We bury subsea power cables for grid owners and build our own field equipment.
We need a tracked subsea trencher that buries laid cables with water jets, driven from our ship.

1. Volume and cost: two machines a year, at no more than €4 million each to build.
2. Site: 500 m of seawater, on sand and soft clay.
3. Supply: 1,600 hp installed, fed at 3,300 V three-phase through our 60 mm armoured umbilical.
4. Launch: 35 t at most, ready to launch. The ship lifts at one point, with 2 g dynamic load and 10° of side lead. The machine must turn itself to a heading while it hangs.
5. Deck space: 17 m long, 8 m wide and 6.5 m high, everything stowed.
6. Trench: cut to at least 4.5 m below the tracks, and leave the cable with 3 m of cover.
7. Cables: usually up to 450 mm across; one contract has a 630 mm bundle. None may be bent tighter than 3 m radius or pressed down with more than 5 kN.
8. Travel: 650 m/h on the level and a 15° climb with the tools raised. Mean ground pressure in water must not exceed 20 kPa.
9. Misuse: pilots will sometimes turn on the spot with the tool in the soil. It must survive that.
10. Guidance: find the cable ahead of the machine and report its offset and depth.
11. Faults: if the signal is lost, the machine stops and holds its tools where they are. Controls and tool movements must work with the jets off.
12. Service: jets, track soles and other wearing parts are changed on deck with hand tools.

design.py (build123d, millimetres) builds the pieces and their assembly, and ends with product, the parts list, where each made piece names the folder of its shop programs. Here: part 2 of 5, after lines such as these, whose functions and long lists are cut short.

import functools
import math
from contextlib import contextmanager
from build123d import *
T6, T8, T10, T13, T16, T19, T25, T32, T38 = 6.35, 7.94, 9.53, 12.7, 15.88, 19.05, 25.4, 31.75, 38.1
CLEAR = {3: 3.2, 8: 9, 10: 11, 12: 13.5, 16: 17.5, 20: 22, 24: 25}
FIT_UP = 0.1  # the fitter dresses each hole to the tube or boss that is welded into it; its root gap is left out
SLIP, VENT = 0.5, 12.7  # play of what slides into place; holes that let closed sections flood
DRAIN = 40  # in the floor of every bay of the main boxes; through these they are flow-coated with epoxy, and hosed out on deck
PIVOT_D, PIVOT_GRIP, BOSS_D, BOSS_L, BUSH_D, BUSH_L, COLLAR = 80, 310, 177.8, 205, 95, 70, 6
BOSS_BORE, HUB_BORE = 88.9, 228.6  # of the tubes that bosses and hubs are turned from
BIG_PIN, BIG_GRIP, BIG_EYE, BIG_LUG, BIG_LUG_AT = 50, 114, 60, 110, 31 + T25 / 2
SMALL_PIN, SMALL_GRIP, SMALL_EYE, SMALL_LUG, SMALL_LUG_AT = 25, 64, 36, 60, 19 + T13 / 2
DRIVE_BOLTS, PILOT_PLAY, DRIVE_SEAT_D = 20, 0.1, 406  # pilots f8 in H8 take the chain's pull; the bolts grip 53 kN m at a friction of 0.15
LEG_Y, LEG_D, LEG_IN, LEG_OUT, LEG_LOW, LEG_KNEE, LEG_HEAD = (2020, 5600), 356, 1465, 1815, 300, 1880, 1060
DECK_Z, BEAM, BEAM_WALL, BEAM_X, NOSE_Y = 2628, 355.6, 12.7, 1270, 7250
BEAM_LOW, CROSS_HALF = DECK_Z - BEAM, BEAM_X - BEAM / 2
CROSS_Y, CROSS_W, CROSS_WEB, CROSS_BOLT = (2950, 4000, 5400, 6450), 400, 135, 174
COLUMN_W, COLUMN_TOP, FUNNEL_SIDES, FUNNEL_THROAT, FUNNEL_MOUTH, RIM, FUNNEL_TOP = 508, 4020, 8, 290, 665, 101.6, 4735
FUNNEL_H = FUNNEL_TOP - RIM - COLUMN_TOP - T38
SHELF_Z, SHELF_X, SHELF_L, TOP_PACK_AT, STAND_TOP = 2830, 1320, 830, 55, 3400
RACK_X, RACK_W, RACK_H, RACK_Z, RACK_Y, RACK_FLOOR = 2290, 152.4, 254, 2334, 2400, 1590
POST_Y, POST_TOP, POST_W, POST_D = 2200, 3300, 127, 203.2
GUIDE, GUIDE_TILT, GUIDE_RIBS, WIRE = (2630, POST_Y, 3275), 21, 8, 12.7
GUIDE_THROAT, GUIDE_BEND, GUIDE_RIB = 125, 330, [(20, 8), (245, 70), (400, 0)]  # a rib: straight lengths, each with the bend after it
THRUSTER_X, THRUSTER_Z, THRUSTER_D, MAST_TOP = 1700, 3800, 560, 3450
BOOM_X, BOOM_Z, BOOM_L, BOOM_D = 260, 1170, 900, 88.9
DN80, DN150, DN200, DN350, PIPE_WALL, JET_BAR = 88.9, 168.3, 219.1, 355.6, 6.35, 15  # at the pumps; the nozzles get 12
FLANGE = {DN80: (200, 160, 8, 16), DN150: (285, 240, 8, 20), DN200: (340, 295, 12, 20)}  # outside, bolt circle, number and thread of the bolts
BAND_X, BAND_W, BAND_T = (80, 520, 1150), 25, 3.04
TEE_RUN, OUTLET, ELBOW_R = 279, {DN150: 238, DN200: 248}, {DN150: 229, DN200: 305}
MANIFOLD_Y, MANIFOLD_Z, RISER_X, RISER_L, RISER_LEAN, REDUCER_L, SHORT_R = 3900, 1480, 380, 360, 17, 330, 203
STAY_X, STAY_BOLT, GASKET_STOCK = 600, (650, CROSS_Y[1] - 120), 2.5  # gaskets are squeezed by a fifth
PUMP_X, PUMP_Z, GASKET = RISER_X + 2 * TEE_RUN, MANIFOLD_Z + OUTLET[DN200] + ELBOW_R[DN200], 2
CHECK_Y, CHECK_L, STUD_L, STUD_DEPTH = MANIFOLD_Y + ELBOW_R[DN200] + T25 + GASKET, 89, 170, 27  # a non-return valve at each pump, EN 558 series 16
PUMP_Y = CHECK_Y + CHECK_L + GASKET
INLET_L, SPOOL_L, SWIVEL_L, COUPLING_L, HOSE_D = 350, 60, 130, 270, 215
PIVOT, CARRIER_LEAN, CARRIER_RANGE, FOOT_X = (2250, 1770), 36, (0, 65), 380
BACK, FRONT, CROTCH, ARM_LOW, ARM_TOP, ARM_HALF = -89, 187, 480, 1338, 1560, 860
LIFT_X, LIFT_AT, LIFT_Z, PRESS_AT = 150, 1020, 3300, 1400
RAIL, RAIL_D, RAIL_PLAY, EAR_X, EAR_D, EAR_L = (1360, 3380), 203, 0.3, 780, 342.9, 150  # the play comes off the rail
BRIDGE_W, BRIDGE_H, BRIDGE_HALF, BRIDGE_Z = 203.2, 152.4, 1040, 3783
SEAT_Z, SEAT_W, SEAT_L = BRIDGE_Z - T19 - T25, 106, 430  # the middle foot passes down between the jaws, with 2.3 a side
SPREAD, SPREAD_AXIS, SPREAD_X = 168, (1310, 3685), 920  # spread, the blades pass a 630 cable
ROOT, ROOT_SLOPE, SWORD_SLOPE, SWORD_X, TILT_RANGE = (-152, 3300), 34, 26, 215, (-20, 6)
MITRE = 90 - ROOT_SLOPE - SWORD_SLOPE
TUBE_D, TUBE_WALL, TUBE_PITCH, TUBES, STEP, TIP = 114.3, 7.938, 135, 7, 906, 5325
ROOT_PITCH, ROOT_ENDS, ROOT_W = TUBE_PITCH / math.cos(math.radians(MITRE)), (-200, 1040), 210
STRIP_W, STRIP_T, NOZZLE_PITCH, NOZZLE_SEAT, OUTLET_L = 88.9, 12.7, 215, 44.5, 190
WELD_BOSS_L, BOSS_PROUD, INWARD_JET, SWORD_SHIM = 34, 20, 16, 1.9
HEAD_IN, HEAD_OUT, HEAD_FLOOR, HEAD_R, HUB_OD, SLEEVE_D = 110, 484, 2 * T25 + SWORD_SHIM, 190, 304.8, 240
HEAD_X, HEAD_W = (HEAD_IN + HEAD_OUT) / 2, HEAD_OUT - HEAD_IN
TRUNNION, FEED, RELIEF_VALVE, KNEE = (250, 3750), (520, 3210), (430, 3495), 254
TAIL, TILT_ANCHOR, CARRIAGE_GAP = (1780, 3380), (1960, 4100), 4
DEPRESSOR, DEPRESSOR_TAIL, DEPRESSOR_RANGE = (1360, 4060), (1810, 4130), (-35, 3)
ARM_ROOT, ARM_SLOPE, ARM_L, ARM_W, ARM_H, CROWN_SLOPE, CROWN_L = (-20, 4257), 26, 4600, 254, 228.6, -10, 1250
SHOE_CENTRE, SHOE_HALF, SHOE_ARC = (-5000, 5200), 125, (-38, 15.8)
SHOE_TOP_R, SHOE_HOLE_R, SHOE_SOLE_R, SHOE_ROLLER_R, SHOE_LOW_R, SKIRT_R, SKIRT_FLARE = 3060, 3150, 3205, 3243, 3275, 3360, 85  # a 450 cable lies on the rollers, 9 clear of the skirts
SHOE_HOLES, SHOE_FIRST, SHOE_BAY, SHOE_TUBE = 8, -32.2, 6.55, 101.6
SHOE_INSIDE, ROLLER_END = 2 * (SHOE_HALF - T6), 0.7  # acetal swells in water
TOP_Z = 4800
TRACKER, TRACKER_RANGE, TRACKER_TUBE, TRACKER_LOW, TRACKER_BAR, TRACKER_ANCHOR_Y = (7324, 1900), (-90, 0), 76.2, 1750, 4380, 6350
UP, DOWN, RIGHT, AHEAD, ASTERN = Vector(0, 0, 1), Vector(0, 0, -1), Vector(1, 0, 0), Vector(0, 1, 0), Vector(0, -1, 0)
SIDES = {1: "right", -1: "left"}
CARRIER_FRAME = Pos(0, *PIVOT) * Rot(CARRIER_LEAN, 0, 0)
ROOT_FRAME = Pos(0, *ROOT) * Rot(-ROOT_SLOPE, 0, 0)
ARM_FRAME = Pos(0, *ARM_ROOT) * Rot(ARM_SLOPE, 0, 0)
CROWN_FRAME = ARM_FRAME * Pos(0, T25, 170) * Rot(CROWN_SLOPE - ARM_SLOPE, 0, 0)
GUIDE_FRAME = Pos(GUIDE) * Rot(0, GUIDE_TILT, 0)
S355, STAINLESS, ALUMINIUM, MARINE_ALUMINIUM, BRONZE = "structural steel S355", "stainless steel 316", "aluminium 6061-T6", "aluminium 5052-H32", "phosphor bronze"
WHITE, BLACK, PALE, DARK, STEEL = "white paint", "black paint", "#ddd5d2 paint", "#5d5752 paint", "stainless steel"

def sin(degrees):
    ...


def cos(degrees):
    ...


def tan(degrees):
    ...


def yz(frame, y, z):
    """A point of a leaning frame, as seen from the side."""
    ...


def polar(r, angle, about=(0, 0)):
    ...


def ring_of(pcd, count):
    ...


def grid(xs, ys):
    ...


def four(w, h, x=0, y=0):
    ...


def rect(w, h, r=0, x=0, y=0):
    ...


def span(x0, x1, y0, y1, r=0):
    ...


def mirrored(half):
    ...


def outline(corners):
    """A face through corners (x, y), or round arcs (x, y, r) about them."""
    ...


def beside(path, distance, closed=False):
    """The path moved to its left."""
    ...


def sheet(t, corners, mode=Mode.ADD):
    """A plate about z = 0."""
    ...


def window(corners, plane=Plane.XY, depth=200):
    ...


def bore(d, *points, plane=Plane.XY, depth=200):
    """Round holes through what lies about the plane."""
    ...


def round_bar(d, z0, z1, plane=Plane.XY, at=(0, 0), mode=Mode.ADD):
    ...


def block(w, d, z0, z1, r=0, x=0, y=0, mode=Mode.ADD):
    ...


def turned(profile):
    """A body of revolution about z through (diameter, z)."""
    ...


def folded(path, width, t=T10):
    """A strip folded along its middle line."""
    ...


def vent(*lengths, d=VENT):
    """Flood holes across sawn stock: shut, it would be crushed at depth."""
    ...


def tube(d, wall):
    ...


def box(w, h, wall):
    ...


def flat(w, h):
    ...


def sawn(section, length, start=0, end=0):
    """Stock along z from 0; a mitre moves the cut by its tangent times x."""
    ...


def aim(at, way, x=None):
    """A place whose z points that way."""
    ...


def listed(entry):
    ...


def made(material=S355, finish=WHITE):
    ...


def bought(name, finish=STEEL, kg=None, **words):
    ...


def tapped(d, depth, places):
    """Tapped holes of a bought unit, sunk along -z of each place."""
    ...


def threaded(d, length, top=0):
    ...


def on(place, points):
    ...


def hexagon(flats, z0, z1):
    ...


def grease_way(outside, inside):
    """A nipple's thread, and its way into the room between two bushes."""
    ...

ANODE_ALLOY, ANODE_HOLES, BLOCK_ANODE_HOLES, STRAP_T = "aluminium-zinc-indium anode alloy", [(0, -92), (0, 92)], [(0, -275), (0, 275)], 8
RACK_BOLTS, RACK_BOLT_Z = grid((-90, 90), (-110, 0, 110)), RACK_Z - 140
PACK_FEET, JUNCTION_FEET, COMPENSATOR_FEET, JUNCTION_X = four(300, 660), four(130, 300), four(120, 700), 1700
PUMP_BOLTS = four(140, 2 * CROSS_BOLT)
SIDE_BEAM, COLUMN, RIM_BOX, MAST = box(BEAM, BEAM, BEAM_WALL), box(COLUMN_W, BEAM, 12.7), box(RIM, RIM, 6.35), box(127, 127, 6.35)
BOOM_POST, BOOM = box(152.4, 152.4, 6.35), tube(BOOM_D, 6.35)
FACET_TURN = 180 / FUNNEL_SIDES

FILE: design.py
@made()
def make_funnel_rib():
    throat, mouth = FUNNEL_THROAT / cos(FACET_TURN), FUNNEL_MOUTH / cos(FACET_TURN)
    with BuildPart() as part:
        sheet(T13, [(throat - 25, 0), (throat + 90, 0), (mouth + 20, FUNNEL_H - 150), (mouth + 75, FUNNEL_H - 90), (mouth + 75, FUNNEL_H), (mouth - 20, FUNNEL_H)])
    return part.part


RIM_AT = FUNNEL_MOUTH + 25


@made()
def make_funnel_rim():
    with BuildPart() as part:
        sawn(RIM_BOX, 2 * RIM_AT * tan(FACET_TURN), -FACET_TURN, FACET_TURN)
        vent(RIM_AT * tan(FACET_TURN))
    return part.part


@made()
def make_pack_stand():
    with BuildPart() as part:
        sheet(T13, [(LEG_HEAD, DECK_Z), (1420, DECK_Z), (1420, 2830), (1140, 3110), (1140, STAND_TOP), (LEG_HEAD + 15, STAND_TOP)])
        window([(1135, 2835, 10), (1315, 2835, 10), (1135, 3015, 10)])
        window(rect(250, 60, 28, 1240, 2730))
    return part.part


@made()
def make_pack_shelf():
    with BuildPart() as part:
        sheet(T13, rect(440, SHELF_L))
        bore(12, *((x, y + TOP_PACK_AT) for x, y in PACK_FEET))
    return part.part


@made()
def make_mast():
    with BuildPart() as part:
        sawn(MAST, MAST_TOP - DECK_Z)
        vent(25)
    return part.part


@made()
def make_boom_post():
    with BuildPart() as part:
        sawn(BOOM_POST, BEAM_LOW - BOOM_Z + 90)
    return part.part


@made()
def make_boom():
    with BuildPart() as part:
        sawn(BOOM, BOOM_L)
        vent(50)
    return part.part


@made()
def make_tracker_hanger():
    with BuildPart() as part:
        sheet(T13, [(6930, BEAM_LOW), (*TRACKER, 35), (NOSE_Y - 10, BEAM_LOW)])
        bore(SMALL_PIN, TRACKER)
    return part.part


# ---------------------------------------------------------------- side racks and umbilical guide
RACK_BEAM, POST = box(RACK_W, RACK_H, 6.35), box(POST_W, POST_D, 6.35)
RACK_IN, RACK_L, PACK_X, PACK_Y = LEG_OUT + T19, 4200, 2050, 230
SOCKET_BOLTS, RACK_RIBS, TRAY_RIB, POST_SLOT = four(135, 135), (-740, -250, 250, 740), flat(12.7, 31.75), (50, 220, 330)  # the slot's width, length and middle
GUIDE_RINGS = (180, 320, 450, 590, 740, 900, sum(run + GUIDE_BEND * math.radians(bend) for run, bend in GUIDE_RIB) - 10)  # along a rib


# The right rack bears the umbilical's pull, and is steel
rack_part = listed(lambda folder, hand: {"folder": folder, "material": S355 if hand == "right" else ALUMINIUM, "finish": WHITE})


@rack_part
def make_rack_pad(hand):
    with BuildPart() as part:
        sheet(T19, rect(LEG_D, 320, 10))
        bore(CLEAR[16], *RACK_BOLTS)
    return part.part


@rack_part
def make_rack_rib(hand):
    with BuildPart() as part:
        sheet(T10, span(RACK_IN, RACK_X - RACK_W / 2, RACK_Z - RACK_H, RACK_Z))
        bore(100, (2050, 2220))
    return part.part


@rack_part
def make_rack_beam(hand):
    with BuildPart() as part:
        sawn(RACK_BEAM, RACK_L)
        vent(POST_Y - LEG_Y[0], RACK_L - 80, d=DRAIN)  # the first drains the guide's post too
        bore(DRAIN, (0, 290), plane=Plane.YZ)
    return part.part


@rack_part
def make_rack_cap(hand):
    with BuildPart() as part:
        sheet(T6, rect(RACK_W - 4, RACK_H - 4, 8))
        bore(25, (0, -90))
    return part.part


@rack_part
def make_rack_floor(hand):
    with BuildPart() as part:
        sheet(T13, span(RACK_IN, RACK_X + 60, -RACK_FLOOR / 2, RACK_FLOOR / 2))
        bore(12, *((PACK_X + x, PACK_Y + y) for x, y in PACK_FEET))
        window(rect(240, 320, 40, 2030, -520))
    return part.part


@rack_part
def make_rack_tray(hand):
    with BuildPart() as part:
        sheet(T6, span(RACK_IN, RACK_X - RACK_W / 2 + 40, -RACK_FLOOR / 2 + 12, RACK_FLOOR / 2 - 12, 10))
        bore(70, *grid([2030], (-500, 0, 500)))
    return part.part


@rack_part
def make_tray_rib(hand):
    with BuildPart() as part:
        sawn(TRAY_RIB, RACK_X - RACK_W / 2 + 30 - RACK_IN)
    return part.part


@rack_part
def make_pack_guard(hand):
    with BuildPart() as part:
        sheet(T13, [(RACK_IN + 10, 0), (RACK_X + 50, 0), (RACK_X + 30, 530, 20), (RACK_IN + 30, 530, 20)])
        window(span(RACK_IN + 60, RACK_X, 90, 500, 30))
    return part.part


@made()
def make_guide_post():
    with BuildPart() as part:
        sawn(POST, POST_TOP - RACK_Z)
        with BuildSketch(Plane.YZ.offset(POST_W / 2)), Locations((0, POST_SLOT[2])):
            SlotOverall(POST_SLOT[1], POST_SLOT[0], rotation=90)
        extrude(amount=-2 * POST["wall"], mode=Mode.SUBTRACT)
    return part.part


@made()
def make_guide_bracket():
    under = lambda x: tuple((GUIDE_FRAME * Pos(x, 0, -T13)).position)[::2]
    with BuildPart() as part:
        sheet(T10, [(RACK_X - 50, 2950), (RACK_X + 100, 2950), (RACK_X + 230, 3090), under(110), under(-380), (RACK_X - 50, POST_TOP)])
        bore(50, (2480, 3190))
        bore(25, *grid([RACK_X], (3020, 3130, 3240)))
    return part.part


@made()
def make_guide_plate():
    with BuildPart() as part:
        sheet(T13, span(-400, 190, -190, 190, 30))
        bore(112)
        bore(12, *SOCKET_BOLTS)
    return part.part


def guide_rib_path():
    """A rib's middle line, (radius, 0, height)."""
    at, lean, edges = Vector(GUIDE_THROAT, 0, 0), 0, []
    for run, bend in GUIDE_RIB:
        edges.append(Edge.make_line(at, at := at + Vector(sin(lean), 0, cos(lean)) * run))
        if bend:
            centre = at + Vector(cos(lean), 0, -sin(lean)) * GUIDE_BEND
            edges.append(Edge.make_three_point_arc(*(centre + Vector(-cos(a), 0, sin(a)) * GUIDE_BEND for a in (lean, lean + bend / 2, lean + bend))))
            at, lean = edges[-1] @ 1, lean + bend
    return Wire(edges)


def guide_ring(number):
    """Radius and height of a ring, which lies on the inside of the ribs."""
    path = guide_rib_path()
    at = GUIDE_RINGS[number - 1] / path.length
    middle = path.position_at(at) + path.tangent_at(at).cross(AHEAD) * (WIRE - 0.03)
    return middle.X, middle.Z


@made(STAINLESS, STEEL)
def make_guide_rib():
    path = guide_rib_path()
    with BuildPart() as part:
        sweep(Plane(path @ 0, z_dir=path % 0) * Face(Wire.make_circle(WIRE / 2)), path)
    return part.part


@made(STAINLESS, STEEL)
def make_guide_ring(number):
    with BuildPart() as part:
        Torus(guide_ring(number)[0], WIRE / 2)
    return part.part


# ---------------------------------------------------------------- water
PIPE_150, PIPE_350 = tube(171.45, 7.938), tube(DN350, PIPE_WALL)  # the first is the stock tube that has the bore of the fittings
RISER_FRAME = Pos(0, MANIFOLD_Y, MANIFOLD_Z) * Rot(RISER_LEAN, 0, 0)


def branched(*outlets):
    """A length of the manifold along x with outlets (pipe, direction along z)."""
    for wall, mode in ((0, Mode.ADD), (2 * PIPE_WALL, Mode.SUBTRACT)):
        round_bar(DN350 - wall, -TEE_RUN, TEE_RUN, Plane.YZ, mode=mode)
        for d, way in outlets:
            round_bar(d - wall, 0, way * OUTLET[d], mode=mode)


def elbow(d, r):
    """A quarter bend that starts along z and ends along x."""
    revolve(Face(Wire.make_circle(d / 2), [Wire.make_circle(d / 2 - PIPE_WALL)]), Axis((r, 0, 0), (0, 1, 0)), 90)


def flange_ring(d):
    return ring_of(*FLANGE[d][1:3])


def flange_holes(d, tapping=False):
    screw = FLANGE[d][3]
    bore(screw if tapping else CLEAR[screw], *flange_ring(d))


@bought("butt-weld reducing tee DN350 x DN150, ASME B16.9", DARK, material=STAINLESS)
def make_riser_tee():
    with BuildPart() as part:
        branched((DN150, 1))
    return part.part


@bought("butt-weld reducing tee DN350 x DN200, ASME B16.9", DARK, material=STAINLESS)
def make_pump_tee():
    with BuildPart() as part:
        branched((DN200, 1))
    return part.part


@bought("butt-weld reducing cross DN350 x DN200 x DN150, ASME B16.9", DARK, material=STAINLESS)
def make_pump_cross():
    with BuildPart() as part:
        branched((DN200, 1), (DN150, -1))
    return part.part


@bought("butt-weld concentric reducer DN350 x DN200, ASME B16.9", DARK, material=STAINLESS)
def make_pipe_cone():
    outside = [(DN350, 0), (DN350, 40), (DN200, REDUCER_L - 40), (DN200, REDUCER_L)]
    with BuildPart() as part:
        turned([*outside, *((d - 2 * PIPE_WALL, z) for d, z in reversed(outside))])
    return part.part


@bought("butt-weld elbow DN200 short radius, ASME B16.9", DARK, material=STAINLESS)
def make_end_elbow():
    with BuildPart() as part:
        elbow(DN200, SHORT_R)
    return part.part


@bought("butt-weld elbow DN200 long radius, ASME B16.9", DARK, material=STAINLESS)
def make_pump_elbow():
    with BuildPart() as part:
        elbow(DN200, ELBOW_R[DN200])
    return part.part


@bought("butt-weld elbow DN150 long radius, ASME B16.9", material=STAINLESS)
def make_feed_elbow():
    with BuildPart() as part:
        elbow(DN150, ELBOW_R[DN150])
    return part.part


@bought("butt-weld cap DN200, ASME B16.9", DARK, material=STAINLESS)
def make_pipe_cap():
    with BuildPart() as part:
        round_bar(DN200, 0, 70)
        fillet(part.edges().sort_by(Axis.Z)[-1], 55)
        offset(amount=-PIPE_WALL, openings=part.faces().sort_by(Axis.Z)[0])
    return part.part


@made(STAINLESS, DARK)
def make_manifold_spool():
    with BuildPart() as part:
        sawn(PIPE_350, 2 * (RISER_X - TEE_RUN))
    return part.part


@made(STAINLESS, STEEL)
def make_pipe_band():
    with BuildPart() as part:
        round_bar(DN350 + FIT_UP + 2 * BAND_T, -BAND_W / 2, BAND_W / 2)
        bore(DN350 + FIT_UP)
    return part.part


@made(STAINLESS, DARK)
def make_riser():
    with BuildPart() as part:
        sawn(PIPE_150, RISER_L)
    return part.part


@made(STAINLESS, DARK)
def make_inlet_pipe():
    with BuildPart() as part:
        sawn(PIPE_150, INLET_L)
    return part.part


@made(STAINLESS, STEEL)
def make_feed_spool():
    with BuildPart() as part:
        sawn(PIPE_150, SPOOL_L)
    return part.part


@made(STAINLESS, STEEL)
def make_hose_flange():
    with BuildPart() as part:
        round_bar(FLANGE[DN150][0], -T19 / 2, T19 / 2)
        bore(DN150 - 2 * PIPE_WALL)
        flange_holes(DN150)
    return part.part


@made(STAINLESS, STEEL)
def make_blind_flange():
    with BuildPart() as part:
        round_bar(FLANGE[DN150][0], -T19 / 2, T19 / 2)
        flange_holes(DN150)
    return part.part


@made(STAINLESS, DARK)
def make_pump_flange():
    with BuildPart() as part:
        round_bar(FLANGE[DN200][0], -T25 / 2, T25 / 2)
        bore(DN200 - 2 * PIPE_WALL)
        flange_holes(DN200)
    return part.part


@made("rubber EPDM", "black rubber")
def make_gasket(nominal):
    """Those of the pumps fit their studs closely, and so hang true while a pump is set in."""
    d = {80: DN80, 150: DN150, 200: DN200}[nominal]
    outside, _, _, screw = FLANGE[d]
    with BuildPart() as part:
        round_bar(outside, -GASKET_STOCK / 2, GASKET_STOCK / 2)
        bore(d - 2 * PIPE_WALL)
        bore(screw + 0.2 if d == DN200 else CLEAR[screw], *flange_ring(d))
    return part.part


@made(STAINLESS, DARK)
def make_manifold_stay():
    top, bolt = BEAM_LOW - T13, STAY_BOLT[1]
    with BuildPart() as part:
        sheet(T10, [*((MANIFOLD_Y + y, MANIFOLD_Z + 110) for y in (-155, 155)), (MANIFOLD_Y + 155, MANIFOLD_Z + 150), (bolt + 50, top), (bolt - 40, top)])
        bore(DN350, (MANIFOLD_Y, MANIFOLD_Z), depth=20)
    return part.part


@made(STAINLESS, DARK)
def make_stay_foot():
    with BuildPart() as part:
        sheet(T13, span(-90, 40, -45, 55, 10))
        bore(CLEAR[20])
    return part.part


@bought("flanged hose coupling DN150 with swaged ferrule, 25 bar", kg=24, material=STAINLESS)
def make_hose_coupling():
    with BuildPart() as part:
        turned([(150, 0), (FLANGE[DN150][0], 0), (FLANGE[DN150][0], T19), (DN150, T19), (DN150, 105), (235, 110), (235, COUPLING_L), (HOSE_D + 2, COUPLING_L), (HOSE_D + 2, COUPLING_L - 10), (150, COUPLING_L - 10)])
        flange_holes(DN150)
    return part.part


@made(STAINLESS, STEEL)
def make_feed_neck():
    with BuildPart() as part:
        turned([(152.4, 0), (DN150, 0), (203.2, 18), (203.2, 70), (DN150, 88), (DN150, SWIVEL_L), (152.4, SWIVEL_L)])
    return part.part


@bought("dual-plate non-return valve DN200 PN16, spring-closed, wafer with through holes", DARK, 38, material=STAINLESS)
def make_check_valve():
    """Drawn open; the water runs toward z = 0."""
    inside = DN200 - 2 * PIPE_WALL
    with BuildPart() as part:
        round_bar(FLANGE[DN200][0], 0, CHECK_L)
        bore(inside)
        flange_holes(DN200)
        block(20, inside + 10, CHECK_L - 20, CHECK_L)
        for s in SIDES:
            extrude(Plane.YZ.offset(s * 6) * outline(mirrored([(98, CHECK_L - 15), (85, 35), (40, 2)])), 4, both=True)
    return part.part


@bought("submersible jet pump 3300 V 500 kW, 900 m3/h at 15 bar, compensated oil-filled motor, with 8 mm strainer screen", "dark grey paint", 2650, material=STAINLESS)
def make_jet_pump():
    bowls = [(d, z + 250 * k) for k in range(3) for d, z in ((330, 90), (410, 170), (410, 290))]
    with BuildPart() as part:
        turned([(DN200 - 2 * PIPE_WALL, 0), (FLANGE[DN200][0], 0), (FLANGE[DN200][0], 40), *bowls, (380, 800), (380, 1040), (430, 1060), (430, 2620), (380, 2670), (0, 2670), (0, 1020), (DN200 - 2 * PIPE_WALL, 1020)])
        for y in CROSS_Y[2:]:
            extrude(Plane.XY.offset(y - PUMP_Y) * outline(span(-105, 105, 170, BEAM_LOW - PUMP_Z)), CROSS_W / 2, both=True)
        glands("pump")
        with Locations(Pos(0, 0, 880)), PolarLocations(150, 10):
            Box(120, 50, 130, mode=Mode.SUBTRACT)
        tapped(20, 30, on(Rot(180, 0, 0), flange_ring(DN200)))
        tapped(20, 32, [p for y in CROSS_Y[2:] for p in on(aim((0, BEAM_LOW - PUMP_Z, y - PUMP_Y), AHEAD, RIGHT), PUMP_BOLTS)])
    return part.part


# ---------------------------------------------------------------- carrier
CARRIER_EDGE = [(470, 580), (318, 765), (318, 1122), (548, ARM_LOW), (ARM_HALF, ARM_LOW), (ARM_HALF, ARM_TOP)]
CARRIER_WALL = [(455, CROTCH + T13), (455, 572), (303, 760), (303, 1128), (542, ARM_LOW + 15), (ARM_HALF, ARM_LOW + 15)]
CARRIER_DEPTH, SEAT_BOLTS, CAP_PCD = FRONT - BACK, grid((-32, 32), (-185, -135, 135, 185)), 280
SHEAR_PINS, SHEAR_SHANK, SHEAR_HEAD = grid([0], (-50, 50)), (50, 23), (60, 17)  # in each seat of the bridge; diameter and length
DIAPHRAGMS = (LIFT_AT - 100, LIFT_AT + 80)  # behind the lugs of the lift cylinders
BORING_HOLES = grid((-CAP_PCD / 2, CAP_PCD / 2), [0])  # they hold an ear boss while it is bored in line
CARRIER_ANODE, CARRIER_ANODE_HOLES = 560, [(x, y) for y, x in BLOCK_ANODE_HOLES]
RAIL_TUBE, BRIDGE, WEAR_STRIP = tube(203.2, 25.4), box(BRIDGE_H, BRIDGE_W, 9.525), (656, 101.6)
BRIDGE_MITRE, WEAR_FROM, WEAR_LEAD = 20, 54, 2


@made()
def make_carrier_back():
    with BuildPart() as part:
        sheet(T13, mirrored([(173, CROTCH - 10), (275, 130), (485, 130), *CARRIER_EDGE]))
        bore(95, *grid((-195, 195), (690, 980)), *grid((-165, 165), [1270]))
        bore(70, *grid((-385, 385), [340]), *grid((-400, 400), [1370]), *grid((-620, 620), [1460]))
        bore(40, (0, 1270), (0, 1420))
    return part.part


@made()
def make_carrier_front():
    with BuildPart() as part:
        sheet(T13, mirrored([(275, CROTCH - 10), (275, 300), (485, 300), *CARRIER_EDGE]))
        bore(95, *grid((-195, 195), [690]), *grid((-620, 620), [1455]))
        bore(12, *((x, y + CARRIER_ANODE) for x, y in CARRIER_ANODE_HOLES))
    return part.part


@made()
def make_carrier_leg():
    with BuildPart() as part:
        sheet(T19, [(0, 0, 125), (FRONT, 300), (FRONT, CROTCH), (BACK, CROTCH), (BACK, 130)])
        bore(BOSS_D + FIT_UP)
    return part.part


@made()
def make_carrier_crotch():
    with BuildPart() as part:
        sheet(T13, rect(950, CARRIER_DEPTH))
        bore(100, (-FOOT_X, 0), (FOOT_X, 0))
    return part.part


@made()
def make_carrier_wall():
    with BuildPart() as part:
        folded(CARRIER_WALL, CARRIER_DEPTH)
        bore(50, *grid((860, 945, 1030), [0]), plane=Plane.YZ.offset(CARRIER_WALL[2][0]), depth=20)
    return part.part


@made()
def make_carrier_diaphragm():
    with BuildPart() as part:
        sheet(T19, rect(2 * CARRIER_WALL[2][0] - T10, CARRIER_DEPTH))
        bore(60, *grid((-150, 0, 150), [0]))
    return part.part


@made()
def make_carrier_rib():
    """Backs a lug of the depressor's cylinder, and the centre post."""
    with BuildPart() as part:
        sheet(T19, span(BACK, FRONT, DIAPHRAGMS[1] + T19 / 2, ARM_TOP - T19))
    return part.part


@made()
def make_carrier_top():
    with BuildPart() as part:
        sheet(T19, rect(2 * ARM_HALF, CARRIER_DEPTH))
    return part.part


@made()
def make_carrier_end():
    with BuildPart() as part:
        sheet(T10, span(BACK - 8, FRONT + 8, ARM_LOW + 5, ARM_TOP - 5, 8))
        bore(60, ((BACK + FRONT) / 2, (ARM_LOW + ARM_TOP) / 2))
    return part.part


@made()
def make_ear_plate():
    with BuildPart() as part:
        sheet(T19, [yz(CARRIER_FRAME, BACK, ARM_TOP), yz(CARRIER_FRAME, FRONT, ARM_TOP), polar(EAR_D / 2 + 12, -25, RAIL), RAIL, polar(EAR_D / 2 + 12, 195, RAIL)])
        bore(EAR_D, RAIL)
        bore(25, (1290, 3070), (1275, 3150))
    return part.part


@made()
def make_ear_boss():
    inside, end = RAIL_D, EAR_L / 2
    with BuildPart() as part:
        turned([(inside, -end), (EAR_D, -end), (EAR_D, end), (inside + 2, end), (inside, end - 1)])
        bore(12, *ring_of(CAP_PCD, 10), plane=Plane.XY.offset(end), depth=72)
        bore(CLEAR[8], *BORING_HOLES)
    return part.part


@made()
def make_ear_post():
    with BuildPart() as part:
        sheet(T25, [(RAIL[0] + 5, RAIL[1] + 30), (RAIL[0] + 180, RAIL[1] + 30), (RAIL[0] + 165, SEAT_Z), (RAIL[0] + 5, SEAT_Z)])
        bore(EAR_D, RAIL)
    return part.part


@made()
def make_centre_post():
    with BuildPart() as part:
        head = [(RAIL[0] + y, z) for y, z in mirrored([(230, RAIL[1]), (SEAT_L / 2 - 8, SEAT_Z)])]
        sheet(T38, [yz(CARRIER_FRAME, BACK - T13, ARM_TOP), yz(CARRIER_FRAME, FRONT + T13, ARM_TOP), *head])
        bore(RAIL_D + 2, RAIL)
    return part.part


@made()
def make_bridge_seat():
    """The three are faced and bored after welding, from the bores of the rail."""
    with BuildPart() as part:
        sheet(T25, rect(SEAT_W, SEAT_L, 8))
        bore(20, *SEAT_BOLTS)
        bore(SHEAR_SHANK[0], *SHEAR_PINS)
    return part.part


@made()
def make_bridge_foot():
    """The three are faced and bored after welding, in one setting with the wear strips."""
    with BuildPart() as part:
        sheet(T19, rect(SEAT_W, SEAT_L, 8))
        bore(CLEAR[20], *SEAT_BOLTS)
        bore(SHEAR_HEAD[0], *SHEAR_PINS)
    return part.part


@made(STAINLESS, STEEL)
def make_shear_pin():
    """Pressed into a seat up to its head, which locates the foot. The middle pair takes 350 kN at the swords' peak torque, with 90 MPa of shear."""
    (d, deep), (bored, high) = SHEAR_SHANK, SHEAR_HEAD
    shank, head = d + 0.06, bored - PILOT_PLAY
    with BuildPart() as part:
        turned([(0, -deep), (shank - 1, -deep), (shank, 2 - deep), (shank, 0), (head, 0), (head, high - 2), (head - 4, high), (0, high)])
    return part.part


@made()
def make_bridge_gusset():
    with BuildPart() as part:
        sheet(T13, [(BRIDGE_W / 2, 0), (SEAT_L / 2 - 8, 0), (SEAT_L / 2 - 8, 15), (BRIDGE_W / 2 + 15, BRIDGE_H - 15), (BRIDGE_W / 2, BRIDGE_H - 15)])
    return part.part


RAIL_BORE, RAIL_L, RAIL_LEAD = RAIL_TUBE["d"] - 2 * RAIL_TUBE["wall"], 2 * EAR_X + EAR_L - 2 * SLIP, (2, 0.2)

@made(STAINLESS, "chrome")
def make_cross_rail():
    """Tube, ground all along and hard chromed; the long chamfers lead it through the wipers."""
    d, (lead, deep) = RAIL_D - RAIL_PLAY, RAIL_LEAD
    with BuildPart() as part:
        turned([(RAIL_BORE, 0), (d - 2 * deep, 0), (d, lead), (d, RAIL_L - lead), (d - 2 * deep, RAIL_L), (RAIL_BORE, RAIL_L)])
    return part.part


@made()
def make_rail_cap():
    with BuildPart() as part:
        round_bar(340, -T13 / 2, T13 / 2)
        bore(RAIL_BORE)
        bore(CLEAR[12], *ring_of(CAP_PCD, 10))
    return part.part


@made()
def make_bridge():
    with BuildPart() as part:
        sawn(BRIDGE, 2 * BRIDGE_HALF, -BRIDGE_MITRE, BRIDGE_MITRE)
    return part.part


@made()
def make_bridge_cap():
    with BuildPart() as part:
        sheet(T6, rect(BRIDGE_W - 6, BRIDGE_H / cos(BRIDGE_MITRE) - 6, 12))
        bore(25, (0, 25 / 2 - (BRIDGE_H / 2 - BRIDGE["wall"]) / cos(BRIDGE_MITRE)))
    return part.part


@made()
def make_spacing_lug():
    top = BRIDGE_Z - SPREAD_AXIS[1]
    with BuildPart() as part:
        sheet(T13, [(-55, top), (0, 0, 34), (55, top)])
        bore(SMALL_PIN)
    return part.part


@made(STAINLESS, STEEL)
def make_wear_strip():
    """Cut thick and milled after welding, to 0.1 over the pair; its chamfers lead the bridge in between the jaws."""
    with BuildPart() as part:
        sheet(T6, rect(*WEAR_STRIP))
        chamfer(part.edges().filter_by(Axis.X).group_by(Axis.Z)[-1], WEAR_LEAD)
    return part.part


@made()
def make_depressor_cheek():
    foot = BRIDGE_Z + BRIDGE_H - DEPRESSOR[1]
    with BuildPart() as part:
        sheet(T25, [(-86, foot), (86, foot), (0, 0, 100)])
        bore(PIVOT_D + 2)
    return part.part


# ---------------------------------------------------------------- carriages, sword heads and swords
SLEEVE_PCD, SLEEVE_L, SLEEVE_FLANGE, THRUST_T = 274, 130, 12, 3.42
WIPER = (222, 10)  # outside and width of the wiper for an 8 inch rod
JAW_PAD, JAW_CORNER, JAW_SCREWS, JAW_Z = (76, 100), 4, four(54, 60), BRIDGE_Z + BRIDGE_H / 2  # the screws pass on both sides of the cheek
JAW_SHIM = 1.52
JAW, CARRIAGE_BEAM = BRIDGE_W / 2 + T6 + SLIP / 2 + T13 + JAW_SHIM + T16, box(152.4, 254, 12.7)
CARRIAGE_W, CARRIAGE_FRONT = HEAD_W + 2 * CARRIAGE_GAP, TILT_ANCHOR[0] + BIG_LUG
HEAD_CROWN = [yz(ROOT_FRAME, ROOT_ENDS[0], HEAD_FLOOR), yz(ROOT_FRAME, ROOT_ENDS[0], 520), (200, 3950), (400, 3950), (860, RAIL[1] + HEAD_R), (1280, RAIL[1] + HEAD_R)]
HEAD_HEEL = yz(ROOT_FRAME, ROOT_ENDS[1], HEAD_FLOOR)
HEAD_ROOF = beside(HEAD_CROWN, -15)
HEAD_BULKHEAD = [yz(ROOT_FRAME, ROOT_ENDS[1] - 15, HEAD_FLOOR), yz(ROOT_FRAME, ROOT_ENDS[1] - 15, 400), (yz(ROOT_FRAME, ROOT_ENDS[1] - 15, 400)[0], HEAD_ROOF[-1][1] - T10 / 2)]
ROOT_BOLTS, ROOT_SEAL = grid((-82, 82), [-150 + 81.5 * k for k in range(15)]), (55, 63)  # the gasket's band runs so far round the ports' centres
SWORD_TUBE, SWORD_STRIP, TRUNNION_TUBE, KNEE_BOX = tube(TUBE_D, TUBE_WALL), flat(STRIP_W, STRIP_T), tube(215.9, 12.7), box(KNEE, KNEE, 9.525)
HEAD_ANODE = (1050, HEAD_ROOF[-1][1] + T10 / 2)
# The water runs in a narrow, stayed, stainless plenum over the ports; the box round it floods freely. In the root's frame
PLENUM = [(-62, HEAD_FLOOR), (-62, 190), (290, 560), (450, 560), (997, 215), (997, HEAD_FLOOR)]
PLENUM_W, PLENUM_STAYS = 101.6, [(100, 190), (300, 190), (280, 380), (480, 190), (480, 400), (780, 190)]
PLENUM_OUT, PLENUM_STAY, RELIEF_TUBE = SWORD_X + PLENUM_W / 2 + T16, {"type": "round", "d": 25.4}, tube(DN80, PIPE_WALL)
KNEE_L, VALVE_PORT, SWORD_EYES = 150, (58, 110), (3220, 5120)


def carriage_cheek():
    jaw_top, jaw_low = BRIDGE_Z + BRIDGE_H - 5, BRIDGE_Z - 6
    jaw = [(RAIL[0] + JAW, jaw_top), (RAIL[0] + JAW, jaw_low), (RAIL[0] - JAW, jaw_low), (RAIL[0] - JAW, jaw_top), (RAIL[0] - JAW - 80, jaw_top), (RAIL[0] - JAW - 160, SPREAD_AXIS[1])]
    nose, top = CARRIAGE_FRONT + CARRIAGE_BEAM["w"] + 15, TILT_ANCHOR[1] + CARRIAGE_BEAM["h"] / 2 + 15
    sheet(T25, [(*RAIL, HEAD_R), (nose, TILT_ANCHOR[1] - 150), (nose, top), (TILT_ANCHOR[0] - 95, top), (TILT_ANCHOR[0] - 95, TILT_ANCHOR[1] - 45), (RAIL[0] + JAW + 90, jaw_top), *jaw])
    bore(HUB_OD + FIT_UP, RAIL)
    bore(80, TILT_ANCHOR)


@made()
def make_inner_carriage_cheek():
    with BuildPart() as part:
        carriage_cheek()
    return part.part


@made()
def make_outer_carriage_cheek():
    with BuildPart() as part:
        carriage_cheek()
        bore(100, SPREAD_AXIS)
    return part.part


@made()
def make_carriage_ring():
    end, inside = T25 / 2, SLEEVE_D
    with BuildPart() as part:
        turned([(HUB_OD, end), (inside + 2, end), (inside, end - 1), (inside, 1 - end), (inside + 2, -end), (HUB_OD, -end)])
        bore(10, *ring_of(SLEEVE_PCD, 6))
    return part.part


@made()
def make_carriage_beam():
    with BuildPart() as part:
        sawn(CARRIAGE_BEAM, CARRIAGE_W)
        vent(60)
    return part.part


@made()
def make_jaw_plate():
    """Cut thick; the four of a carriage are faced after welding, from the bores of its rings."""
    with BuildPart() as part:
        sheet(T13, rect(*JAW_PAD))
        bore(CLEAR[8], *JAW_SCREWS)
    return part.part


@made(STAINLESS, STEEL)
def make_jaw_shim():
    """A pack of leaves from 0.3 up, which sets a jaw's play to 0.5 and takes up wear; drawn as one leaf."""
    with BuildPart() as part:
        sheet(JAW_SHIM, rect(*JAW_PAD, JAW_CORNER))
        bore(CLEAR[8], *JAW_SCREWS)
    return part.part


@made("acetal (POM)", "black plastic")
def make_jaw_pad():
    """Tapped from behind, so that it comes out upward with the bridge in place. Sliding drags it with 10 kN, which is 30 MPa on its four screws."""
    with BuildPart() as part:
        sheet(T16, rect(*JAW_PAD, JAW_CORNER))
        bore(8, *JAW_SCREWS, plane=Plane.XY.offset(-T16 / 2), depth=24)
    return part.part


@made(BRONZE, "bronze")
def make_slide_sleeve():
    inside, outside, (seat, deep) = RAIL_D, SLEEVE_D - RAIL_PLAY, WIPER
    with BuildPart() as part:
        turned([(inside, SLEEVE_FLANGE - deep), (seat, SLEEVE_FLANGE - deep), (seat, SLEEVE_FLANGE - 1), (seat + 2, SLEEVE_FLANGE), (HUB_OD, SLEEVE_FLANGE), (HUB_OD, 0), (outside, 0),
                (outside, 1 - SLEEVE_L), (outside - 2, -SLEEVE_L), (inside + 2, -SLEEVE_L), (inside, 1 - SLEEVE_L)])
        bore(CLEAR[10], *ring_of(SLEEVE_PCD, 6))
    return part.part


@bought(f"press-in rod wiper {RAIL_D} x {WIPER[0]} x {WIPER[1]}", "black rubber", material="rubber NBR")
def make_rail_wiper():
    (seat, deep), lip = WIPER, RAIL_D - RAIL_PLAY - 0.4
    with BuildPart() as part:
        turned([(RAIL_D + 4, 0), (seat + 0.1, 0), (seat + 0.1, deep - 1), (RAIL_D + 8, deep - 1), (RAIL_D + 2, deep), (lip, deep), (lip, deep - 2)])
    return part.part


@made(BRONZE, "bronze")
def make_thrust_washer():
    with BuildPart() as part:
        round_bar(300, -THRUST_T / 2, THRUST_T / 2)
        bore(SLEEVE_D + 1)
    return part.part


HUB_WAIST, HUB_COLLAR, HUB_CLAMPS = 276, 100, grid([0], (-143, 143))  # holes in its collars hold a hub while it is bored in line after welding


@made(STAINLESS)
def make_head_hub():
    end, seat, inside, through = HEAD_W / 2, HEAD_W / 2 - 106, SLEEVE_D, HUB_BORE
    half = [(HUB_WAIST, end - HUB_COLLAR), (HUB_OD, end - HUB_COLLAR), (HUB_OD, end), (inside + 2, end), (inside, end - 1), (inside, seat), (through, seat)]
    with BuildPart() as part:
        turned(half + [(d, -z) for d, z in half[::-1]])
        grease_way(HUB_WAIST, through)
        bore(CLEAR[8], *HUB_CLAMPS, depth=HEAD_W)
    return part.part


def head_side():
    sheet(T13, [HEAD_HEEL, (*RAIL, HEAD_R), HEAD_CROWN[4], (370, 3870, 80), (220, 3870, 80), *HEAD_CROWN[1::-1]])
    bore(HUB_OD + FIT_UP, RAIL)
    bore(TRUNNION_TUBE["d"] + FIT_UP, TRUNNION)


@made()
def make_head_inner_side():
    with BuildPart() as part:
        head_side()
    return part.part


@made()
def make_head_outer_side():
    with BuildPart() as part:
        head_side()
        bore(PIPE_150["d"] + FIT_UP, FEED)
        bore(RELIEF_TUBE["d"] + FIT_UP, RELIEF_VALVE)
    return part.part


def plenum_wall():
    sheet(T16, beside(PLENUM, 15))


@made(STAINLESS, STEEL)
def make_plenum_inner_wall():
    with BuildPart() as part:
        plenum_wall()
    return part.part


@made(STAINLESS, STEEL)
def make_plenum_outer_wall():
    with BuildPart() as part:
        plenum_wall()
        for d, at in ((DN150 - 2 * PIPE_WALL, FEED), (DN80 - 2 * PIPE_WALL, RELIEF_VALVE)):
            bore(d, yz(ROOT_FRAME.inverse(), *at))
        bore(PLENUM_STAY["d"] + FIT_UP, *PLENUM_STAYS)
    return part.part


@made(STAINLESS, STEEL)
def make_plenum_rim():
    with BuildPart() as part:
        folded(PLENUM, PLENUM_W)
    return part.part


@made(STAINLESS, STEEL)
def make_plenum_stay():
    with BuildPart() as part:
        sawn(PLENUM_STAY, PLENUM_W + T16)
    return part.part


@made(STAINLESS, STEEL)
def make_plenum_feed():
    with BuildPart() as part:
        sawn(PIPE_150, HEAD_OUT - PLENUM_OUT)
    return part.part


@made(STAINLESS, STEEL)
def make_plenum_relief():
    with BuildPart() as part:
        sawn(RELIEF_TUBE, HEAD_OUT - PLENUM_OUT)
    return part.part


def root_ports():
    bore(TUBE_D - 2 * TUBE_WALL - 2, *((0, k * ROOT_PITCH) for k in range(TUBES)))


@made(STAINLESS)
def make_head_floor():
    with BuildPart() as part:
        sheet(T25, span(HEAD_IN - SWORD_X, HEAD_OUT - SWORD_X, *ROOT_ENDS))
        root_ports()
        bore(16, *ROOT_BOLTS)
        bore(CLEAR[20], *grid([200], (0, 840)))  # flood holes
    return part.part


@made()
def make_head_roof():
    with BuildPart() as part:
        folded(HEAD_ROOF, HEAD_W - 2 * T13)
        bore(10, *((HEAD_ANODE[0], x) for _, x in ANODE_HOLES), plane=Plane.XZ.offset(-HEAD_ANODE[1]), depth=30)
    return part.part


@made()
def make_head_bulkhead():
    with BuildPart() as part:
        folded(HEAD_BULKHEAD, HEAD_W - 2 * T13)
    return part.part


@made()
def make_head_belly():
    with BuildPart() as part:
        sheet(T10, rect(HEAD_W - 2 * T13, 560))
        bore(60)
    return part.part


@made()
def make_head_tail():
    with BuildPart() as part:
        sheet(T25, [(RAIL[0] + 15, RAIL[1] - 180), (*TAIL, 70), (RAIL[0] + 15, RAIL[1] + 180)])
        bore(HUB_WAIST, RAIL)
        bore(BIG_PIN, TAIL)
    return part.part


@made()
def make_trunnion():
    with BuildPart() as part:
        sawn(TRUNNION_TUBE, HEAD_W + 96)
    return part.part


@made()
def make_trunnion_ring():
    with BuildPart() as part:
        round_bar(290, -T13 / 2, T13 / 2)
        bore(TRUNNION_TUBE["d"] + 2 * SLIP)
    return part.part


@made(STAINLESS)
def make_feed_pad():
    with BuildPart() as part:
        round_bar(FLANGE[DN150][0], -T25 / 2, T25 / 2)
        bore(DN150 - 2 * PIPE_WALL)
        flange_holes(DN150, tapping=True)
    return part.part


@made(STAINLESS)
def make_relief_pad():
    """Seal-welded to the relief pipe in their bore, then faced, so that no carbon steel is wetted."""
    with BuildPart() as part:
        round_bar(FLANGE[DN80][0], -T25 / 2, T25 / 2)
        bore(DN80 - 2 * PIPE_WALL)
        flange_holes(DN80, tapping=True)
    return part.part


@made()
def make_knee():
    with BuildPart() as part:
        sawn(KNEE_BOX, KNEE_L)
    return part.part


@made()
def make_knee_cap():
    with BuildPart() as part:
        sheet(T10, rect(KNEE - 6, KNEE - 6, 12))
        bore(14, (0, -90))
    return part.part


@bought("flanged relief valve DN80 PN16 with its own seat, 16 bar, with hydraulic pilot actuator and pressure transducer", kg=11, material=STAINLESS)
def make_jet_valve():
    """Drawn shut: its disc closes the inlet, and lifts past four ports to the sea."""
    (reach, high), inlet, outside = VALVE_PORT, DN80 - 2 * PIPE_WALL, FLANGE[DN80][0]
    with BuildPart() as part:
        turned([(0, 25), (inlet, 25), (inlet, 0), (outside, 0), (outside, T19), (116, T19), (116, 72), (80, 76), (80, 150), (0, 150)])
        round_bar(70, -reach, reach, Plane.XZ, (0, high))
        with Locations(Pos(0, 0, 48)), PolarLocations(50, 4, 45):
            Box(40, 40, 32, mode=Mode.SUBTRACT)
        flange_holes(DN80)
    return part.part


@made(STAINLESS, PALE)
def make_sword_flange():
    with BuildPart() as part:
        sheet(T25, span(-ROOT_W / 2, ROOT_W / 2, *ROOT_ENDS, 15))
        root_ports()
        bore(CLEAR[16], *ROOT_BOLTS)
    return part.part


def round_the_ports(reach):
    return span(-reach, reach, -reach, (TUBES - 1) * ROOT_PITCH + reach, reach - 30)


@made(STAINLESS, STEEL)
def make_sword_shim():
    """The bolts clamp this, metal to metal, and its window backs the gasket. The side load puts 58 kN on a bolt."""
    with BuildPart() as part:
        sheet(SWORD_SHIM, span(-ROOT_W / 2, ROOT_W / 2, *ROOT_ENDS, 15))
        window(round_the_ports(ROOT_SEAL[1] + SLIP / 2))
        bore(CLEAR[16], *ROOT_BOLTS)
    return part.part


@made("rubber EPDM", "black rubber")
def make_sword_gasket():
    """A narrow band, so that the bolts can squeeze it down to the shim; it spreads inward."""
    with BuildPart() as part:
        sheet(GASKET_STOCK, round_the_ports(ROOT_SEAL[1]))
        window(round_the_ports(ROOT_SEAL[0]))
    return part.part


def tube_length(number):
    """Tube 1 is the top one and feeds the backwash; from the third on each is a step shorter."""
    return (TIP if number < 3 else TIP - 754 - STEP * (number - 3)) + (number - 1) * TUBE_PITCH * tan(MITRE)


def nozzles(number):
    return [tube_length(number) - 50 - k * NOZZLE_PITCH for k in range({1: 0, TUBES: 6}.get(number, 4))]


def inward_jets(number):
    """They break the soil under the cable."""
    return [z - NOZZLE_PITCH / 2 for z in nozzles(number)[:4:2]]


def sword_tube(number, s):
    sawn(SWORD_TUBE, tube_length(number), -MITRE, MITRE if number == 1 else 0)
    if number > 1:
        bore(NOZZLE_SEAT, *grid([0], nozzles(number)), plane=Plane.YZ.offset(TUBE_D / 2), depth=40)
        bore(INWARD_JET, *grid([0], inward_jets(number)), plane=Plane.XZ.offset(s * TUBE_D / 2), depth=40)


@made(STAINLESS, PALE)
def make_sword_tube(number):
    with BuildPart() as part:
        sword_tube(number, 1)
    return part.part


@made(STAINLESS, PALE)
def make_left_sword_tube(number):
    with BuildPart() as part:
        sword_tube(number, -1)
    return part.part


@made(STAINLESS, PALE)
def make_sword_strip(number):
    """Bevelled and welded right through to the flange. Strips and tubes have a modulus of 1130 cm3 there, so the side load bends
    them with 160 MPa."""
    with BuildPart() as part:
        sawn(SWORD_STRIP, tube_length(number + 1) - TUBE_PITCH / 2 * tan(MITRE) - 40 * (number == 1), -MITRE)
    return part.part


@made(STAINLESS, PALE)
def make_backwash_pipe():
    with BuildPart() as part:
        sawn(SWORD_TUBE, OUTLET_L, -MITRE)
    return part.part


@made(STAINLESS, STEEL)
def make_backwash_orifice():
    with BuildPart() as part:
        round_bar(TUBE_D - 2 * TUBE_WALL - FIT_UP, -T6 / 2, T6 / 2)
        bore(50)
    return part.part


@made(STAINLESS, PALE)
def make_tube_cap():
    with BuildPart() as part:
        round_bar(110, -T8 / 2, T8 / 2)
    return part.part


WELD_BOSS = {"type": "round", "d": 44.45}


@made(STAINLESS, STEEL)
def make_weld_boss():
    with BuildPart() as part:
        sawn(WELD_BOSS, WELD_BOSS_L)
        bore(24)
    return part.part


# The nozzles, inward jets and backwash of a sword pass 920 m3/h at 12 bar. Each can be changed or blanked; the lowest lets a tube be flushed
@bought("screw-in jet nozzle M24, 14 bore, tungsten carbide lining", kg=0.15, material=STAINLESS)
def make_nozzle():
    with BuildPart() as part:
        hexagon(32, 0, 12)
        turned([(19, -22), (24, -22), (24, 0), (31, 0), (31, 12), (24, 25), (14, 25), (14, -8)])
        bore(14)
    threaded(24, 22)
    return part.part


@bought("flush screw-in jet M16, hardened, with a hexagon bore of 10", kg=0.01, material=STAINLESS)
def make_inward_jet():
    with BuildPart() as part:
        round_bar(INWARD_JET, -12, 0)
        extrude(outline([polar(5 / cos(30), 60 * k) for k in range(6)]), 12, dir=DOWN, mode=Mode.SUBTRACT)
    threaded(INWARD_JET, 12)
    return part.part


def lifting_eye(foot):
    sheet(T13, [(-foot / 2, 0), (foot / 2, 0), (0, 38, 32)])
    bore(28, (0, 38))


@made(STAINLESS, PALE)
def make_sword_eye():
    with BuildPart() as part:
        lifting_eye(120)
    return part.part


# ---------------------------------------------------------------- depressor
ARM_BOX, CROWN_BOX, SHOE_CROSS, SHOE_ROLLER, SHOE_AXLE = box(ARM_W, ARM_H, 6.35), box(101.6, 381, 6.35), tube(SHOE_TUBE, 3), tube(38.1, 9), {"type": "round", "d": 19.05}
ARM_BOLTS = [*grid((-172, 172), (-150, -48, 48, 150)), *grid((-74, 0, 74), (-180, 180))]
SHOE_FLANGE_BOLTS, ARM_FLANGE, SHOE_FLANGE = grid((-154, 154), (-120, -60, 0, 60, 120)), rect(426, 480, 15), rect(364, 310, 15)
CROWN_HOLES, NECK_SIDE, ARM_HOLE, ARM_HOLE_PITCH, ARM_HOLES = (160, 360), 84, 50, 190, 20
SHOE_FACE = -ARM_L - 2 * T19
ROLLER_ANGLES = [SHOE_FIRST + SHOE_BAY * (k / 2 - 0.75) for k in range(2 * SHOE_HOLES)]
SHOE_ROOF_R, ROOF_ARC, SOLE_ARC, SOLE_WINDOW = SHOE_TOP_R + 10, (-34.5, 3), (-37.6, 14.6), (1.8, 180)
SOLE_WINDOWS = [SHOE_FIRST + SHOE_BAY * k for k in range(SHOE_HOLES - 1)]
LIP, SKIRT_ARC, SKIRT_TIP = SHOE_HALF + SKIRT_FLARE, (SHOE_ARC[0] + 1.5, SHOE_ARC[1]), (85, 4.76, 70)  # the tip's length, thickness and rounding
SKIRT = [(SHOE_LOW_R, SHOE_HALF - T6), (SKIRT_R, LIP - T6), (SKIRT_R, LIP - 3), (SKIRT_R - 3, LIP - 3), (SHOE_LOW_R, SHOE_HALF)]  # its lip is blunt
DEPRESSOR_ANODE, SHOE_ANODE = (700, 4150), ARM_FRAME * Pos(-SHOE_HALF, SHOE_FACE - 430, 147)


def on_shoe(r, angle):
    """A point of the shoe; the angle counts forward from straight down."""
    return polar(r, angle - 90, SHOE_CENTRE)


SHOE_NECK = [on_shoe(SHOE_TOP_R, ROOF_ARC[1] + 0.6), yz(ARM_FRAME, SHOE_FACE - 450, 230), yz(ARM_FRAME, SHOE_FACE - 90, 125), yz(ARM_FRAME, SHOE_FACE, 125)]
NECK_PATH = beside(SHOE_NECK, -12)


@made()
def make_depressor_side():
    with BuildPart() as part:
        sheet(T13, [yz(ARM_FRAME, T25, -225), (*DEPRESSOR, 115), yz(CROWN_FRAME, CROWN_L, -CROWN_BOX["w"] / 2), yz(ARM_FRAME, T25, 170 - CROWN_BOX["w"] / 2 / cos(ARM_SLOPE - CROWN_SLOPE))])
        bore(BOSS_D + FIT_UP, DEPRESSOR)
        bore(10, *((DEPRESSOR_ANODE[0] + y, DEPRESSOR_ANODE[1]) for _, y in ANODE_HOLES))
    return part.part


@made()
def make_depressor_belly():
    with BuildPart() as part:
        sheet(T13, rect(2 * NECK_SIDE - T13, 1060))
        bore(50)
    return part.part


@made()
def make_depressor_crown():
    with BuildPart() as part:
        sawn(CROWN_BOX, CROWN_L, CROWN_SLOPE - ARM_SLOPE)
        bore(25, *grid([0], CROWN_HOLES), plane=Plane.XZ, depth=400)
    return part.part


@made()
def make_depressor_tail():
    with BuildPart() as part:
        sheet(T25, [(DEPRESSOR[0] + 15, DEPRESSOR[1] - 100), (DEPRESSOR[0] + 70, DEPRESSOR[1] - 85), (DEPRESSOR[0] + 150, DEPRESSOR[1] - 20), (*DEPRESSOR_TAIL, 65), (DEPRESSOR[0] + 150, DEPRESSOR[1] + 175), (DEPRESSOR[0] + 15, DEPRESSOR[1] + 125)])
        bore(BOSS_D, DEPRESSOR)
        bore(BIG_PIN, DEPRESSOR_TAIL)
    return part.part


@made()
def make_depressor_flange():
    with BuildPart() as part:
        sheet(T25, ARM_FLANGE)
        bore(20, *ARM_BOLTS)
    return part.part


@made()
def make_arm_flange():
    with BuildPart() as part:
        sheet(T25, ARM_FLANGE)
        bore(CLEAR[20], *ARM_BOLTS)
        bore(120)
    return part.part


@made()
def make_arm():
    with BuildPart() as part:
        sawn(ARM_BOX, ARM_L - T25)
        bore(ARM_HOLE, *grid([0], [ARM_L - 270 - ARM_HOLE_PITCH * k for k in range(ARM_HOLES)]), plane=Plane.XZ.offset(-ARM_H / 2), depth=40)
    return part.part


@made()
def make_arm_rib(height):
    with BuildPart() as part:
        sheet(T10, [(0, 0), (height, 0), (height, 15), (12, 220), (0, 220)])
    return part.part


@made()
def make_arm_eye():
    with BuildPart() as part:
        lifting_eye(190)
    return part.part


@made()
def make_arm_foot():
    with BuildPart() as part:
        sheet(T19, SHOE_FLANGE)
        bore(CLEAR[16], *SHOE_FLANGE_BOLTS)
        bore(120)
    return part.part


@made(MARINE_ALUMINIUM)
def make_shoe_flange():
    with BuildPart() as part:
        sheet(T19, SHOE_FLANGE)
        bore(CLEAR[16], *SHOE_FLANGE_BOLTS)
        bore(120)
    return part.part


@made(MARINE_ALUMINIUM)
def make_shoe_side():
    (tip, nose), brow = SHOE_ARC, on_shoe(SHOE_TOP_R, SHOE_ARC[0] + 1.2)
    with BuildPart() as part:
        with BuildSketch() as side_view:
            with BuildLine():
                RadiusArc(on_shoe(SHOE_LOW_R, tip), on_shoe(SHOE_LOW_R, nose), -SHOE_LOW_R)
                Polyline(on_shoe(SHOE_LOW_R, nose), yz(ARM_FRAME, SHOE_FACE, -155), *SHOE_NECK[::-1])
                RadiusArc(SHOE_NECK[0], brow, SHOE_TOP_R)
                Polyline(brow, on_shoe(SHOE_SOLE_R - 20, tip), on_shoe(SHOE_LOW_R, tip))
            make_face()
            fillet(side_view.vertices().sort_by_distance((*brow, 0))[0], 120)
        extrude(amount=T6 / 2, both=True)
        bore(SHOE_TUBE + FIT_UP, *(on_shoe(SHOE_HOLE_R, SHOE_FIRST + k * SHOE_BAY) for k in range(SHOE_HOLES)))
        bore(CLEAR[8], *(on_shoe(SHOE_ROLLER_R, a) for a in ROLLER_ANGLES))
    return part.part


def curved(section, first, last, mode=Mode.ADD):
    """A section (radius, z) swept about z from one angle to another."""
    revolve(Face(Wire.make_polygon([(*polar(r, first), z) for r, z in section])), Axis.Z, last - first, mode=mode)


def rolled(r, width):
    return [(r, -width / 2), (r + T6, -width / 2), (r + T6, width / 2), (r, width / 2)]


@made(MARINE_ALUMINIUM)
def make_shoe_roof():
    with BuildPart() as part:
        curved(rolled(SHOE_ROOF_R, SHOE_INSIDE), 0, ROOF_ARC[1] - ROOF_ARC[0])
    return part.part


@made(MARINE_ALUMINIUM)
def make_shoe_sole():
    with BuildPart() as part:
        curved(rolled(SHOE_SOLE_R, SHOE_INSIDE), 0, SOLE_ARC[1] - SOLE_ARC[0])
        for a in SOLE_WINDOWS:
            curved([(r, z) for r, z, _ in rect(40, SOLE_WINDOW[1], x=SHOE_SOLE_R)], a - SOLE_ARC[0] - SOLE_WINDOW[0] / 2, a - SOLE_ARC[0] + SOLE_WINDOW[0] / 2, Mode.SUBTRACT)
    return part.part


@made(MARINE_ALUMINIUM)
def make_shoe_neck():
    with BuildPart() as part:
        folded(NECK_PATH, SHOE_INSIDE, T6)
    return part.part


@made("aluminium 6063-T6")
def make_shoe_skirt():
    with BuildPart() as part:
        curved(SKIRT, 0, SKIRT_ARC[1] - SKIRT_ARC[0])
    return part.part


@made(MARINE_ALUMINIUM)
def make_skirt_tip():
    """The skirt's rounded end, where the cable leaves; a flat piece that is welded on."""
    (length, t, r), width = SKIRT_TIP, math.hypot(SKIRT_R - SHOE_LOW_R, SKIRT_FLARE) - 2
    with BuildPart() as part:
        sheet(t, [(t / 2, 0), (t / 2, -length), (width - r, r - length, r), (width, 0)])
    return part.part


@made(MARINE_ALUMINIUM)
def make_shoe_rib():
    toe = SKIRT_R - 20
    reach = SKIRT_FLARE * (toe - SHOE_LOW_R) / (SKIRT_R - SHOE_LOW_R)
    with BuildPart() as part:
        sheet(T6, [(SHOE_TOP_R + 15, 0), (SHOE_LOW_R, 0), (toe, reach), (toe - 10, reach + 8), (SHOE_LOW_R - 10, 42), (SHOE_TOP_R + 15, 10)])
    return part.part


@made(MARINE_ALUMINIUM)
def make_shoe_anode_pad():
    with BuildPart() as part:
        sheet(T16, rect(70, 230, 10))
        bore(10, *ANODE_HOLES)
    return part.part


@made(ALUMINIUM)
def make_shoe_tube():
    with BuildPart() as part:
        sawn(SHOE_CROSS, 2 * SHOE_HALF)
    return part.part


@made("acetal (POM)", "black plastic")
def make_shoe_roller():
    with BuildPart() as part:
        sawn(SHOE_ROLLER, SHOE_INSIDE - 2 * ROLLER_END)
    return part.part


@made(STAINLESS, STEEL)
def make_shoe_axle():
    with BuildPart() as part:
        sawn(SHOE_AXLE, SHOE_INSIDE)
        for z in (0, SHOE_INSIDE):
            bore(8, plane=Plane.XY.offset(z), depth=48)
    return part.part


# ---------------------------------------------------------------- cable tracker
LAMINATE, TRACKER_BOX = "phenolic laminate", box(TRACKER_TUBE, TRACKER_TUBE, 6.35)
TRACKER_HALF, BRACE_RUN, BRACE_DROP, BRACE_W = BEAM_X - TRACKER_TUBE / 2, 440, 330, 50
BRACE_PITCH = 110
BRACE_POST_BOLTS, BRACE_BAR_BOLTS = ([first + BRACE_PITCH * k for k in range(4)] for first in (TRACKER_TUBE / 2, 60))  # down from its top, and in from the upright
COIL_Z, COIL_BOLTS, COIL_BASE = TOP_Z - sum(BRACE_POST_BOLTS) / 4, four(110, 120), (150, 280)
COIL_D, COIL_L, COIL_AXIS = 70, 340, 70
SPLICE_Z, SPLICE, SPLICE_BOLTS = 2050, (101.6, -140, 360), (60, 190, 320)
# Every bolt in the laminate clamps a sleeve between wide washers, with 170 MPa; the pieces are drilled together, and the sleeve dowels them
CRUSH_TUBE, SLEEVE_HOLE = tube(17.462, 3.2), 17.5
STACKS = {"brace": TRACKER_TUBE + T10, "corner": TRACKER_TUBE + 2 * T10, "splice": TRACKER_TUBE + 2 * T13, "coil": T10}
TRACKER_RAM_X, TRACKER_SEAT = 1185, 32  # the cylinder works beside an upright


@made(ALUMINIUM, BLACK)
def make_tracker_stub():
    with BuildPart() as part:
        sawn(TRACKER_BOX, SPLICE_Z - TRACKER_LOW + TRACKER_TUBE)
    return part.part


@made(ALUMINIUM, BLACK)
def make_tracker_foot_bar():
    with BuildPart() as part:
        sawn(TRACKER_BOX, 2 * TRACKER_HALF)
        vent(TRACKER_HALF)
    return part.part


@made(ALUMINIUM, BLACK)
def make_tracker_splice():
    """When the cylinder's relief opens the four bear 43 MPa beside their welds, where the metal keeps 100."""
    with BuildPart() as part:
        sheet(T13, span(-SPLICE[0] / 2, SPLICE[0] / 2, *SPLICE[1:], 10))
        bore(SLEEVE_HOLE, *grid([0], SPLICE_BOLTS))
    return part.part


@made(STAINLESS, STEEL)
def make_crush_sleeve(stack):
    with BuildPart() as part:
        sawn(CRUSH_TUBE, STACKS[stack])
    return part.part


@made(LAMINATE, "black plastic")
def make_tracker_upright():
    with BuildPart() as part:
        sawn(TRACKER_BOX, TOP_Z - SPLICE_Z)
        bore(SLEEVE_HOLE, *grid([0], SPLICE_BOLTS), plane=Plane.YZ)
        bore(SLEEVE_HOLE, *((0, top - down - SPLICE_Z) for top in (TRACKER_BAR, TOP_Z) for down in BRACE_POST_BOLTS), plane=Plane.XZ)
    return part.part


@made(LAMINATE, "black plastic")
def make_coil_plate():
    with BuildPart() as part:
        sheet(T10, rect(COIL_BASE[0], 2 * (TOP_Z - COIL_Z) - 20, 8))
        bore(SLEEVE_HOLE, *COIL_BOLTS, *((0, TOP_Z - down - COIL_Z) for down in BRACE_POST_BOLTS))
    return part.part
